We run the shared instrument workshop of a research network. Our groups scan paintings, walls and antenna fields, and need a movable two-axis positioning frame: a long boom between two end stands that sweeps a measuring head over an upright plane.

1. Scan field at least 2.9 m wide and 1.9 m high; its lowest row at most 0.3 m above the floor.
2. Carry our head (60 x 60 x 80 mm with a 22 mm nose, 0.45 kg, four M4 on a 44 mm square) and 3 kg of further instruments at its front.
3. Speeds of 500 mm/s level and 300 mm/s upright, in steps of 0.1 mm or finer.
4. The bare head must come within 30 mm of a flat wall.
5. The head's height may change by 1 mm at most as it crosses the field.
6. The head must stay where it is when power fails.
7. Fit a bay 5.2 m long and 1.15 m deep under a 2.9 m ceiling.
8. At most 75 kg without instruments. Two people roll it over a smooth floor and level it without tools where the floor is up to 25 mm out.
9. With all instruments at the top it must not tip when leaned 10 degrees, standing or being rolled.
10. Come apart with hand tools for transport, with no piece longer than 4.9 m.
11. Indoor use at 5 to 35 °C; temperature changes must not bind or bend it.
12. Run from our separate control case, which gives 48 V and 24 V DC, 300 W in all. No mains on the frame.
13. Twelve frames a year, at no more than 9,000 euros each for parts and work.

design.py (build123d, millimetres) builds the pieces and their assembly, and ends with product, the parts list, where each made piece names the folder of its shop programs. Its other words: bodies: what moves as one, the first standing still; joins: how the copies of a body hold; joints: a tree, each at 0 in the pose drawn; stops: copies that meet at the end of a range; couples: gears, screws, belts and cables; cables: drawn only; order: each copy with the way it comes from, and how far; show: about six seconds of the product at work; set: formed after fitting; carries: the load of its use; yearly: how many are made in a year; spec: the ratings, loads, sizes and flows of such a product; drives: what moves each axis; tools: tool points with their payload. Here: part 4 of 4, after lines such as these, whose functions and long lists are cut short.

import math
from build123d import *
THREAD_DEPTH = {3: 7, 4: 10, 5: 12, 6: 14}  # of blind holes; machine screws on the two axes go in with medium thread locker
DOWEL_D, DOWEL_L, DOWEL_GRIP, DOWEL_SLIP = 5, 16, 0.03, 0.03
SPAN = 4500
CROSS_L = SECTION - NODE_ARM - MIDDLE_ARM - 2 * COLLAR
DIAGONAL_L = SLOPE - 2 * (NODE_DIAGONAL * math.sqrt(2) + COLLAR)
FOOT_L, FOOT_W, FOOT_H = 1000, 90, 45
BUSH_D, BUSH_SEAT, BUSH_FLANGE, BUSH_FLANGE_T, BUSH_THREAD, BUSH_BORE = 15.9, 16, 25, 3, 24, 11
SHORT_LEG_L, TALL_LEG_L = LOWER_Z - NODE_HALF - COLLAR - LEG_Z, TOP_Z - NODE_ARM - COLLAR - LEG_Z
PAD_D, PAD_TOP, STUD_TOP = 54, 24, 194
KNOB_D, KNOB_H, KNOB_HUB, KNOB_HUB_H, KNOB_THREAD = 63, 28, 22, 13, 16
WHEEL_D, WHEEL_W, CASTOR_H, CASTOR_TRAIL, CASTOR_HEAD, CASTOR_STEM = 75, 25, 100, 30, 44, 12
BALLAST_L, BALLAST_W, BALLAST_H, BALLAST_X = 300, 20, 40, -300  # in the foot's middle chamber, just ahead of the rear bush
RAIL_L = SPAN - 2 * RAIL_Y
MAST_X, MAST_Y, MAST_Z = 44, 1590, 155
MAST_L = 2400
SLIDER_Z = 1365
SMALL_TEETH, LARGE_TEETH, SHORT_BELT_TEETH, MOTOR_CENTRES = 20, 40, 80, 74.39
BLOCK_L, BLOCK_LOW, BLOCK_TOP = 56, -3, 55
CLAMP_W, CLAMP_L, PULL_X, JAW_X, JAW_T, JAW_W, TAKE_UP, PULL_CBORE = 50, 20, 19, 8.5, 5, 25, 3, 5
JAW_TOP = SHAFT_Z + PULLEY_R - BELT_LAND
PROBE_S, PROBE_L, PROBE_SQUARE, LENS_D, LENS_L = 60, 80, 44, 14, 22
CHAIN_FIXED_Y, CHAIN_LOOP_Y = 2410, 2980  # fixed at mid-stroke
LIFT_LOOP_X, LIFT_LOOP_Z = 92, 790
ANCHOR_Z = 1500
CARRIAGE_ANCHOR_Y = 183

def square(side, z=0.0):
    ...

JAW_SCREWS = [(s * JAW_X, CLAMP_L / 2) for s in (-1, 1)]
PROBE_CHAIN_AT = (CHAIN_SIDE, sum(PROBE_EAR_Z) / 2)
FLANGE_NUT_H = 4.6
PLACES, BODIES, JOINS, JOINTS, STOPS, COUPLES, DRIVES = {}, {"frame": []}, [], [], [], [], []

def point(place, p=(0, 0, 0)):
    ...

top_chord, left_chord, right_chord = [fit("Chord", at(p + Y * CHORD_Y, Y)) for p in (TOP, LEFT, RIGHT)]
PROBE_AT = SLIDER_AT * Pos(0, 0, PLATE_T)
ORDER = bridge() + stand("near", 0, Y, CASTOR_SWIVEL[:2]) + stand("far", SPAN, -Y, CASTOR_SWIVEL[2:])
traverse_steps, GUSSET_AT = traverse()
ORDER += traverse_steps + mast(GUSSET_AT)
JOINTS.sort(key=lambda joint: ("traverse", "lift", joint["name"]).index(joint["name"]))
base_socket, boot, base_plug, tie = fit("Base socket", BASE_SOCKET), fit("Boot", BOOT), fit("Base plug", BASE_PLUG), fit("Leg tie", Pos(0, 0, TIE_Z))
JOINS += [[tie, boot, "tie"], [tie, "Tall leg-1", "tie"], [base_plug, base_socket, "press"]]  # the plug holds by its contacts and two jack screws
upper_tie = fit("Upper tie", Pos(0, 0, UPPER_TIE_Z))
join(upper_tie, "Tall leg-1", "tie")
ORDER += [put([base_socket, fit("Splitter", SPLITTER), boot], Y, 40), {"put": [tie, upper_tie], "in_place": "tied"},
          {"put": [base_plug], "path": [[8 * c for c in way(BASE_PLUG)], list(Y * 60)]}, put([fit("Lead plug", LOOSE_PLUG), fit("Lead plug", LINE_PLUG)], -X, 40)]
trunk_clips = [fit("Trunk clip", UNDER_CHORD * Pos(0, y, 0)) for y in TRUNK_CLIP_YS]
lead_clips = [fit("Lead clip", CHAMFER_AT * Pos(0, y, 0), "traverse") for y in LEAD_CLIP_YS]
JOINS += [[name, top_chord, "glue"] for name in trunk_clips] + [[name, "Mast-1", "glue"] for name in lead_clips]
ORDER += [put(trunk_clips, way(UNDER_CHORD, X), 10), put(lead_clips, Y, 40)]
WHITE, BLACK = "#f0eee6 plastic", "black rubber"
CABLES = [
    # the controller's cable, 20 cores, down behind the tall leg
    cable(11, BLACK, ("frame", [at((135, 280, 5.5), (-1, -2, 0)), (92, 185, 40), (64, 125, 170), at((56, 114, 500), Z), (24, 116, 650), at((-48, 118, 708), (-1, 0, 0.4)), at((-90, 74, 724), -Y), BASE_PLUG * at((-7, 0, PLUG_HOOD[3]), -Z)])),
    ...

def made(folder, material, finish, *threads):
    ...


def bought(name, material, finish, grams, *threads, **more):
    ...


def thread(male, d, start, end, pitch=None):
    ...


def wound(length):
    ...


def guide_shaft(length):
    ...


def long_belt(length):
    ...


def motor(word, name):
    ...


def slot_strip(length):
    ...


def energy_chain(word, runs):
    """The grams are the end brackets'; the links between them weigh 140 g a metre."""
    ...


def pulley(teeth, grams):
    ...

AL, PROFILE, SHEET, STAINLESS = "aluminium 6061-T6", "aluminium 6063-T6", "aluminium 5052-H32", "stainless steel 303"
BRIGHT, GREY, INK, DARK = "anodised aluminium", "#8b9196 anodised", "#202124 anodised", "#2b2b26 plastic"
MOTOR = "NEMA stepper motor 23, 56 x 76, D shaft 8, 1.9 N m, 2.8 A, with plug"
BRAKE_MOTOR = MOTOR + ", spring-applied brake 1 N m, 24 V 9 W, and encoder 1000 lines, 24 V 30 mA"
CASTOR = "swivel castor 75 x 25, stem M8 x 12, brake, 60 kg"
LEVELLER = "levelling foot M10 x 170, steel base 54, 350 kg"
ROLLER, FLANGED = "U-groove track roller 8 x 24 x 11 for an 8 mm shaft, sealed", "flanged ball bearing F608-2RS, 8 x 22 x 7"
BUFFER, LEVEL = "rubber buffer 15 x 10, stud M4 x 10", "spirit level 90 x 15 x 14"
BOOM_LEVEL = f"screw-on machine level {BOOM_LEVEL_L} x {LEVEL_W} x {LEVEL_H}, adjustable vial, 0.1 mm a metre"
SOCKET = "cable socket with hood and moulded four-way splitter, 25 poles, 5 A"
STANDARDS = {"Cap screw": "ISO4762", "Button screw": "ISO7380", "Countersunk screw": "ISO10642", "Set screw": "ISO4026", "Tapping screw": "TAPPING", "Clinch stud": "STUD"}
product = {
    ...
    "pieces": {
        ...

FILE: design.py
        "Angle rail": made("angle_rail", PROFILE, BRIGHT),
        "Cross tube": wound(CROSS_L),
        "Diagonal": wound(DIAGONAL_L),
        "Short leg": wound(SHORT_LEG_L),
        "Tall leg": wound(TALL_LEG_L),
        "Tube insert": made("tube_insert", AL, INK),
        "Near outer node": made("near_outer_node", AL, GREY),
        "Far outer node": made("far_outer_node", AL, GREY),
        "Near top node": made("near_top_node", AL, GREY),
        "Far top node": made("far_top_node", AL, GREY),
        "Middle node": made("middle_node", AL, GREY),
        "Corner cover": made("corner_cover", SHEET, GREY),
        "Middle cover": made("middle_cover", SHEET, GREY),
        "Foot beam": made("foot_beam", PROFILE, BRIGHT),
        "Foot bush": made("foot_bush", "brass C360", "brass", thread(False, 10, (0, 0, -BUSH_FLANGE_T), (0, 0, BUSH_THREAD - BUSH_FLANGE_T))),
        "Leg socket": made("leg_socket", AL, BRIGHT),
        "Levelling stud": bought(LEVELLER, "zinc steel", "zinc steel", 110, thread(True, 10, (0, 0, PAD_TOP), (0, 0, STUD_TOP))),
        "Levelling pad": bought(LEVELLER, "zinc steel", "zinc steel", 150),
        "Stop nut": {"bought": "ISO4032 M10", "finish": "zinc steel"},
        "Star knob": bought("star knob 63, M10 threaded bush, DIN 6336", "PA6", "black plastic", 55, thread(False, 10, (0, 0, 0), (0, 0, KNOB_THREAD))),
        "Castor head": bought(CASTOR, "zinc steel", "zinc steel", 63, thread(True, 8, (0, 0, 0), (0, 0, CASTOR_STEM))),
        "Castor fork": bought(CASTOR, "zinc steel", "zinc steel", 156),
        "Castor wheel": bought(CASTOR, "rubber", "grey plastic", 101),
        "Spirit level": bought(LEVEL, "aluminium", INK, 42),
        "Vial": bought(LEVEL, "acrylic", "#dfe6d0 plastic", 3),
        "Boom level": bought(BOOM_LEVEL, "aluminium", INK, 54),
        "Boom vial": bought(BOOM_LEVEL, "acrylic", "#dfe6d0 plastic", 6),
        "Ballast bar": bought(f"cold-drawn steel flat {BALLAST_H} x {BALLAST_W}, cut to {BALLAST_L}", "mild steel S235", "black paint", 7.85e-3 * BALLAST_L * BALLAST_W * BALLAST_H),
        "Traverse rail": {**made("traverse_rail", PROFILE, BRIGHT), "set": True},
        "Mast": {**made("mast", PROFILE, BRIGHT), "set": True},
        "Traverse guide shaft": guide_shaft(RAIL_L),
        "Lift guide shaft": guide_shaft(MAST_L),
        "End block": made("end_block", AL, BRIGHT),
        "Pulley lid": made("pulley_lid", SHEET, BRIGHT),
        "Idler shaft": made("idler_shaft", STAINLESS, "stainless steel"),
        "Drive shaft": made("drive_shaft", STAINLESS, "stainless steel"),
        "Flanged bearing outer ring": bought(FLANGED, "bearing steel", "ground steel", 9),
        "Flanged bearing inner ring": bought(FLANGED, "bearing steel", "ground steel", 4),
        "Circlip": bought("shaft circlip DIN 471 8 x 0.8, groove 7.6 x 0.9", "spring steel", "blackened spring steel", 0.24, flexible=True),
        "Pulley 20": pulley(SMALL_TEETH, 10),
        "Pulley 40": pulley(LARGE_TEETH, 42),
        "Short belt": bought(f"timing belt round-tooth 3 mm, 9 wide, endless, 240 long, {SHORT_BELT_TEETH} teeth", "rubber", "black rubber", 4.7, flexible=True),
        "Traverse belt": long_belt(RAIL_L),
        "Lift belt": long_belt(MAST_L),
        **motor("Traverse", MOTOR),
        **motor("Lift", BRAKE_MOTOR),
        "Brake body": bought(BRAKE_MOTOR, "mild steel S235", "black paint", 355),
        "Brake rotor": bought(BRAKE_MOTOR, "steel hub, aluminium disc with linings", "black linings", 25),
        "Encoder": bought(BRAKE_MOTOR, "PBT-GF30", "black plastic", 40),
        "Bumper": bought(BUFFER, "rubber", "black rubber", 1.6),
        "Bumper stud": bought(BUFFER, "zinc steel", "zinc steel", 2.3, thread(True, 4, (0, 0, 0), (0, 0, -10))),
        "End sensor": bought("flat inductive proximity sensor 30 x 10 x 6, two M3, 24 V 10 mA, normally closed, 4 mm on all metals", "PBT-GF30", "grey plastic", 4),
        "Motor plate": made("motor_plate", AL, INK),
        "Belt cover": made("belt_cover", "PA12", "black plastic"),
        "End panel": made("end_panel", SHEET, INK),
        "Sensor board": made("sensor_board", "FR4", "green"),
        "Single grommet": bought("split strain relief grommet, 14 mm hole, 2.5 mm panel, one 5 mm lead", "rubber", "black rubber", 1.5, flexible=True),
        "Triple grommet": bought("split strain relief grommet, 14 mm hole, 2.5 mm panel, one 4 and two 2.5 mm leads", "rubber", "black rubber", 1.5, flexible=True),
        "Lead sleeve": bought("rubber cable bush, plain sleeve 3.8 x 2.5 x 9", "rubber", "black rubber", 0.05),
        "Traverse slot strip": slot_strip(RAIL_L),

        "Lift slot strip": slot_strip(MAST_L),
        "Drive bracket": made("drive_bracket", AL, BRIGHT),
        "Traverse trolley": made("traverse_trolley", AL, BRIGHT),
        "Lift trolley": made("lift_trolley", AL, BRIGHT),
        "Eccentric bush": made("eccentric_bush", STAINLESS, "stainless steel"),
        "Roller ring": bought(ROLLER, "bearing steel", "ground steel", 18),
        "Roller hub": bought(ROLLER, "bearing steel", "ground steel", 7),
        "Roller spacer": bought("steel spacer 12 x 8.2 x 2", "zinc steel", "zinc steel", 1),
        "Belt clamp": made("belt_clamp", AL, BRIGHT),
        "Clamp pin": bought("hardened dowel pin 6 m6 x 40, steel, ISO 8734", "hardened steel, 60 HRC", "ground steel", 8.88),
        "Sensor flag": made("sensor_flag", AL, "aluminium"),
        "Belt jaw": bought("clamping plate for a 9 mm round-tooth 3 mm belt, two M4", "aluminium", "aluminium", 6,
                           *[thread(False, 4, (x, y, JAW_TOP), (x, y, JAW_TOP - JAW_T)) for x, y in JAW_SCREWS]),
        "Carriage plate": made("carriage_plate", AL, BRIGHT),
        "Gusset": made("gusset", AL, BRIGHT),
        "Guide arm": made("guide_arm", AL, BRIGHT),
        "Spacer": bought("steel spacer 12 x 8.2 x 5", "zinc steel", "zinc steel", 2.4),
        "Bearing outer ring": {"bought": "BEARING 608"},
        "Bearing inner ring": {"bought": "BEARING 608"},
        "Chain tray": made("chain_tray", PROFILE, BRIGHT),
        "Tray hanger": made("tray_hanger", PROFILE, BRIGHT),
        "Glide bar": made("glide_bar", PROFILE, BRIGHT),
        "Chain anchor": made("chain_anchor", SHEET, INK),
        **energy_chain("Traverse", 2 * CHAIN_LOOP_Y - CHAIN_FIXED_Y - MAST_Y - CARRIAGE_ANCHOR_Y),
        **energy_chain("Lift", ANCHOR_Z + SLIDER_Z + PROBE_CHAIN_AT[1] - 2 * LIFT_LOOP_Z),
        "P-clip": bought("P-clip 16 mm, band 12 wide, black nylon, M5", "PA6", "black plastic", 2, flexible=True),
        "Coupler": bought("circular in-line connector M16, 19 poles, 3 A, plug and socket", "brass", "nickel", 45),
        "Probe plate": made("probe_plate", AL, BRIGHT),
        "Probe": bought("scanning probe head 60 x 60 x 80, 24 V 5 W", "aluminium", "black paint", 450,
                        *[thread(False, 4, p, (p[0], p[1], THREAD_DEPTH[4])) for p in square(PROBE_SQUARE)]),
        "Slot nut M8": bought("T-slot nut for profile, slot 10, M8, steel", "mild steel", "zinc steel", 17.7, thread(False, 8, (0, 0, 1.8), (0, 0, -7.5))),
        "Slot nut M5": bought("T-slot nut for profile, slot 5, M5, drop-in with ball, steel", "mild steel", "zinc steel", 2.2, thread(False, 5, (0, 0, 0.8), (0, 0, -3.7))),
        "Lock nut": {"bought": "ISO7040 M5", "finish": "zinc steel"},
        "Lock nut M3": {"bought": "ISO10511 M3", "finish": "zinc steel"},
        "Flange nut": bought("serrated flange nut M4, class 8, zinc plated", "steel, class 8", "zinc steel", 1.46, thread(False, 4, (0, 0, 0), (0, 0, FLANGE_NUT_H))),
        "Dowel": {"bought": f"ISO2338 {DOWEL_D}x{DOWEL_L}"},
        **{name: {"bought": name.replace(kind, standard), "finish": "zinc steel"} for kind, standard in STANDARDS.items() for name in PLACES if name.startswith(kind)},
        "Base plug": bought("cable plug with hood, 25 poles, 5 A", "ABS", "black plastic", 40),
        "Base socket": bought(SOCKET, "ABS", "#dfe3ea plastic", 40),
        "Splitter": bought(SOCKET, "PVC", "#c8321e plastic", 15),
        "Boot": bought(SOCKET, "PVC", WHITE, 8),
        "Lead plug": bought("in-line connector, 4 poles, 5 A", "PA6", WHITE, 8),
        "Leg tie": bought("cable tie 4.8 x 250, black nylon", "PA6", "black plastic", 1.5, flexible=True),
        "Upper tie": bought("cable tie 4.8 x 200, black nylon", "PA6", "black plastic", 1.2, flexible=True),
        "Trunk clip": bought("self-adhesive clip for an 11 mm cable on a tube", "PA6", "black plastic", 0.8),
        "Lead clip": bought("self-adhesive clip for two 6 mm leads", "PA6", "black plastic", 0.8),
    },
    "bodies": BODIES,
    "joins": JOINS,
    "joints": JOINTS,
    "stops": STOPS,
    "couples": COUPLES,
    "drives": DRIVES,
    "tools": [{"on": "Probe-1", "at": point(PROBE_AT, (0, 0, PROBE_L + LENS_L)), "payload_kg": 3}],
    "cables": CABLES,
    "order": ORDER,
    "show": [{"move": {"traverse": -900, "lift": 700}, "seconds": 1}, {"move": {"traverse": 1300}, "seconds": 1.6}, {"move": {"lift": 100}, "seconds": 0.5},
             {"move": {"traverse": -900}, "seconds": 1.6}, {"move": {"lift": -500}, "seconds": 0.5}, {"move": {"traverse": 0, "lift": 0}, "seconds": 1}],
    "carries": [{"on": ["Probe-1"], "newtons": 30}],
    "spec": {"grams": 70000,
             "size": [FOOT_L, SPAN + FOOT_W, MAST_Z + MAST_L + BLOCK_L], "volts": 48, "watts": 300,
             "loads": [{"on": "Probe-1", "newtons": 30, "way": [0, 0, -1]}, {"on": "Carriage plate-1", "newtons": 150, "way": [0, 0, -1]}],
             "mates": [["Motor plate-1", "NEMA 23"]]},
}
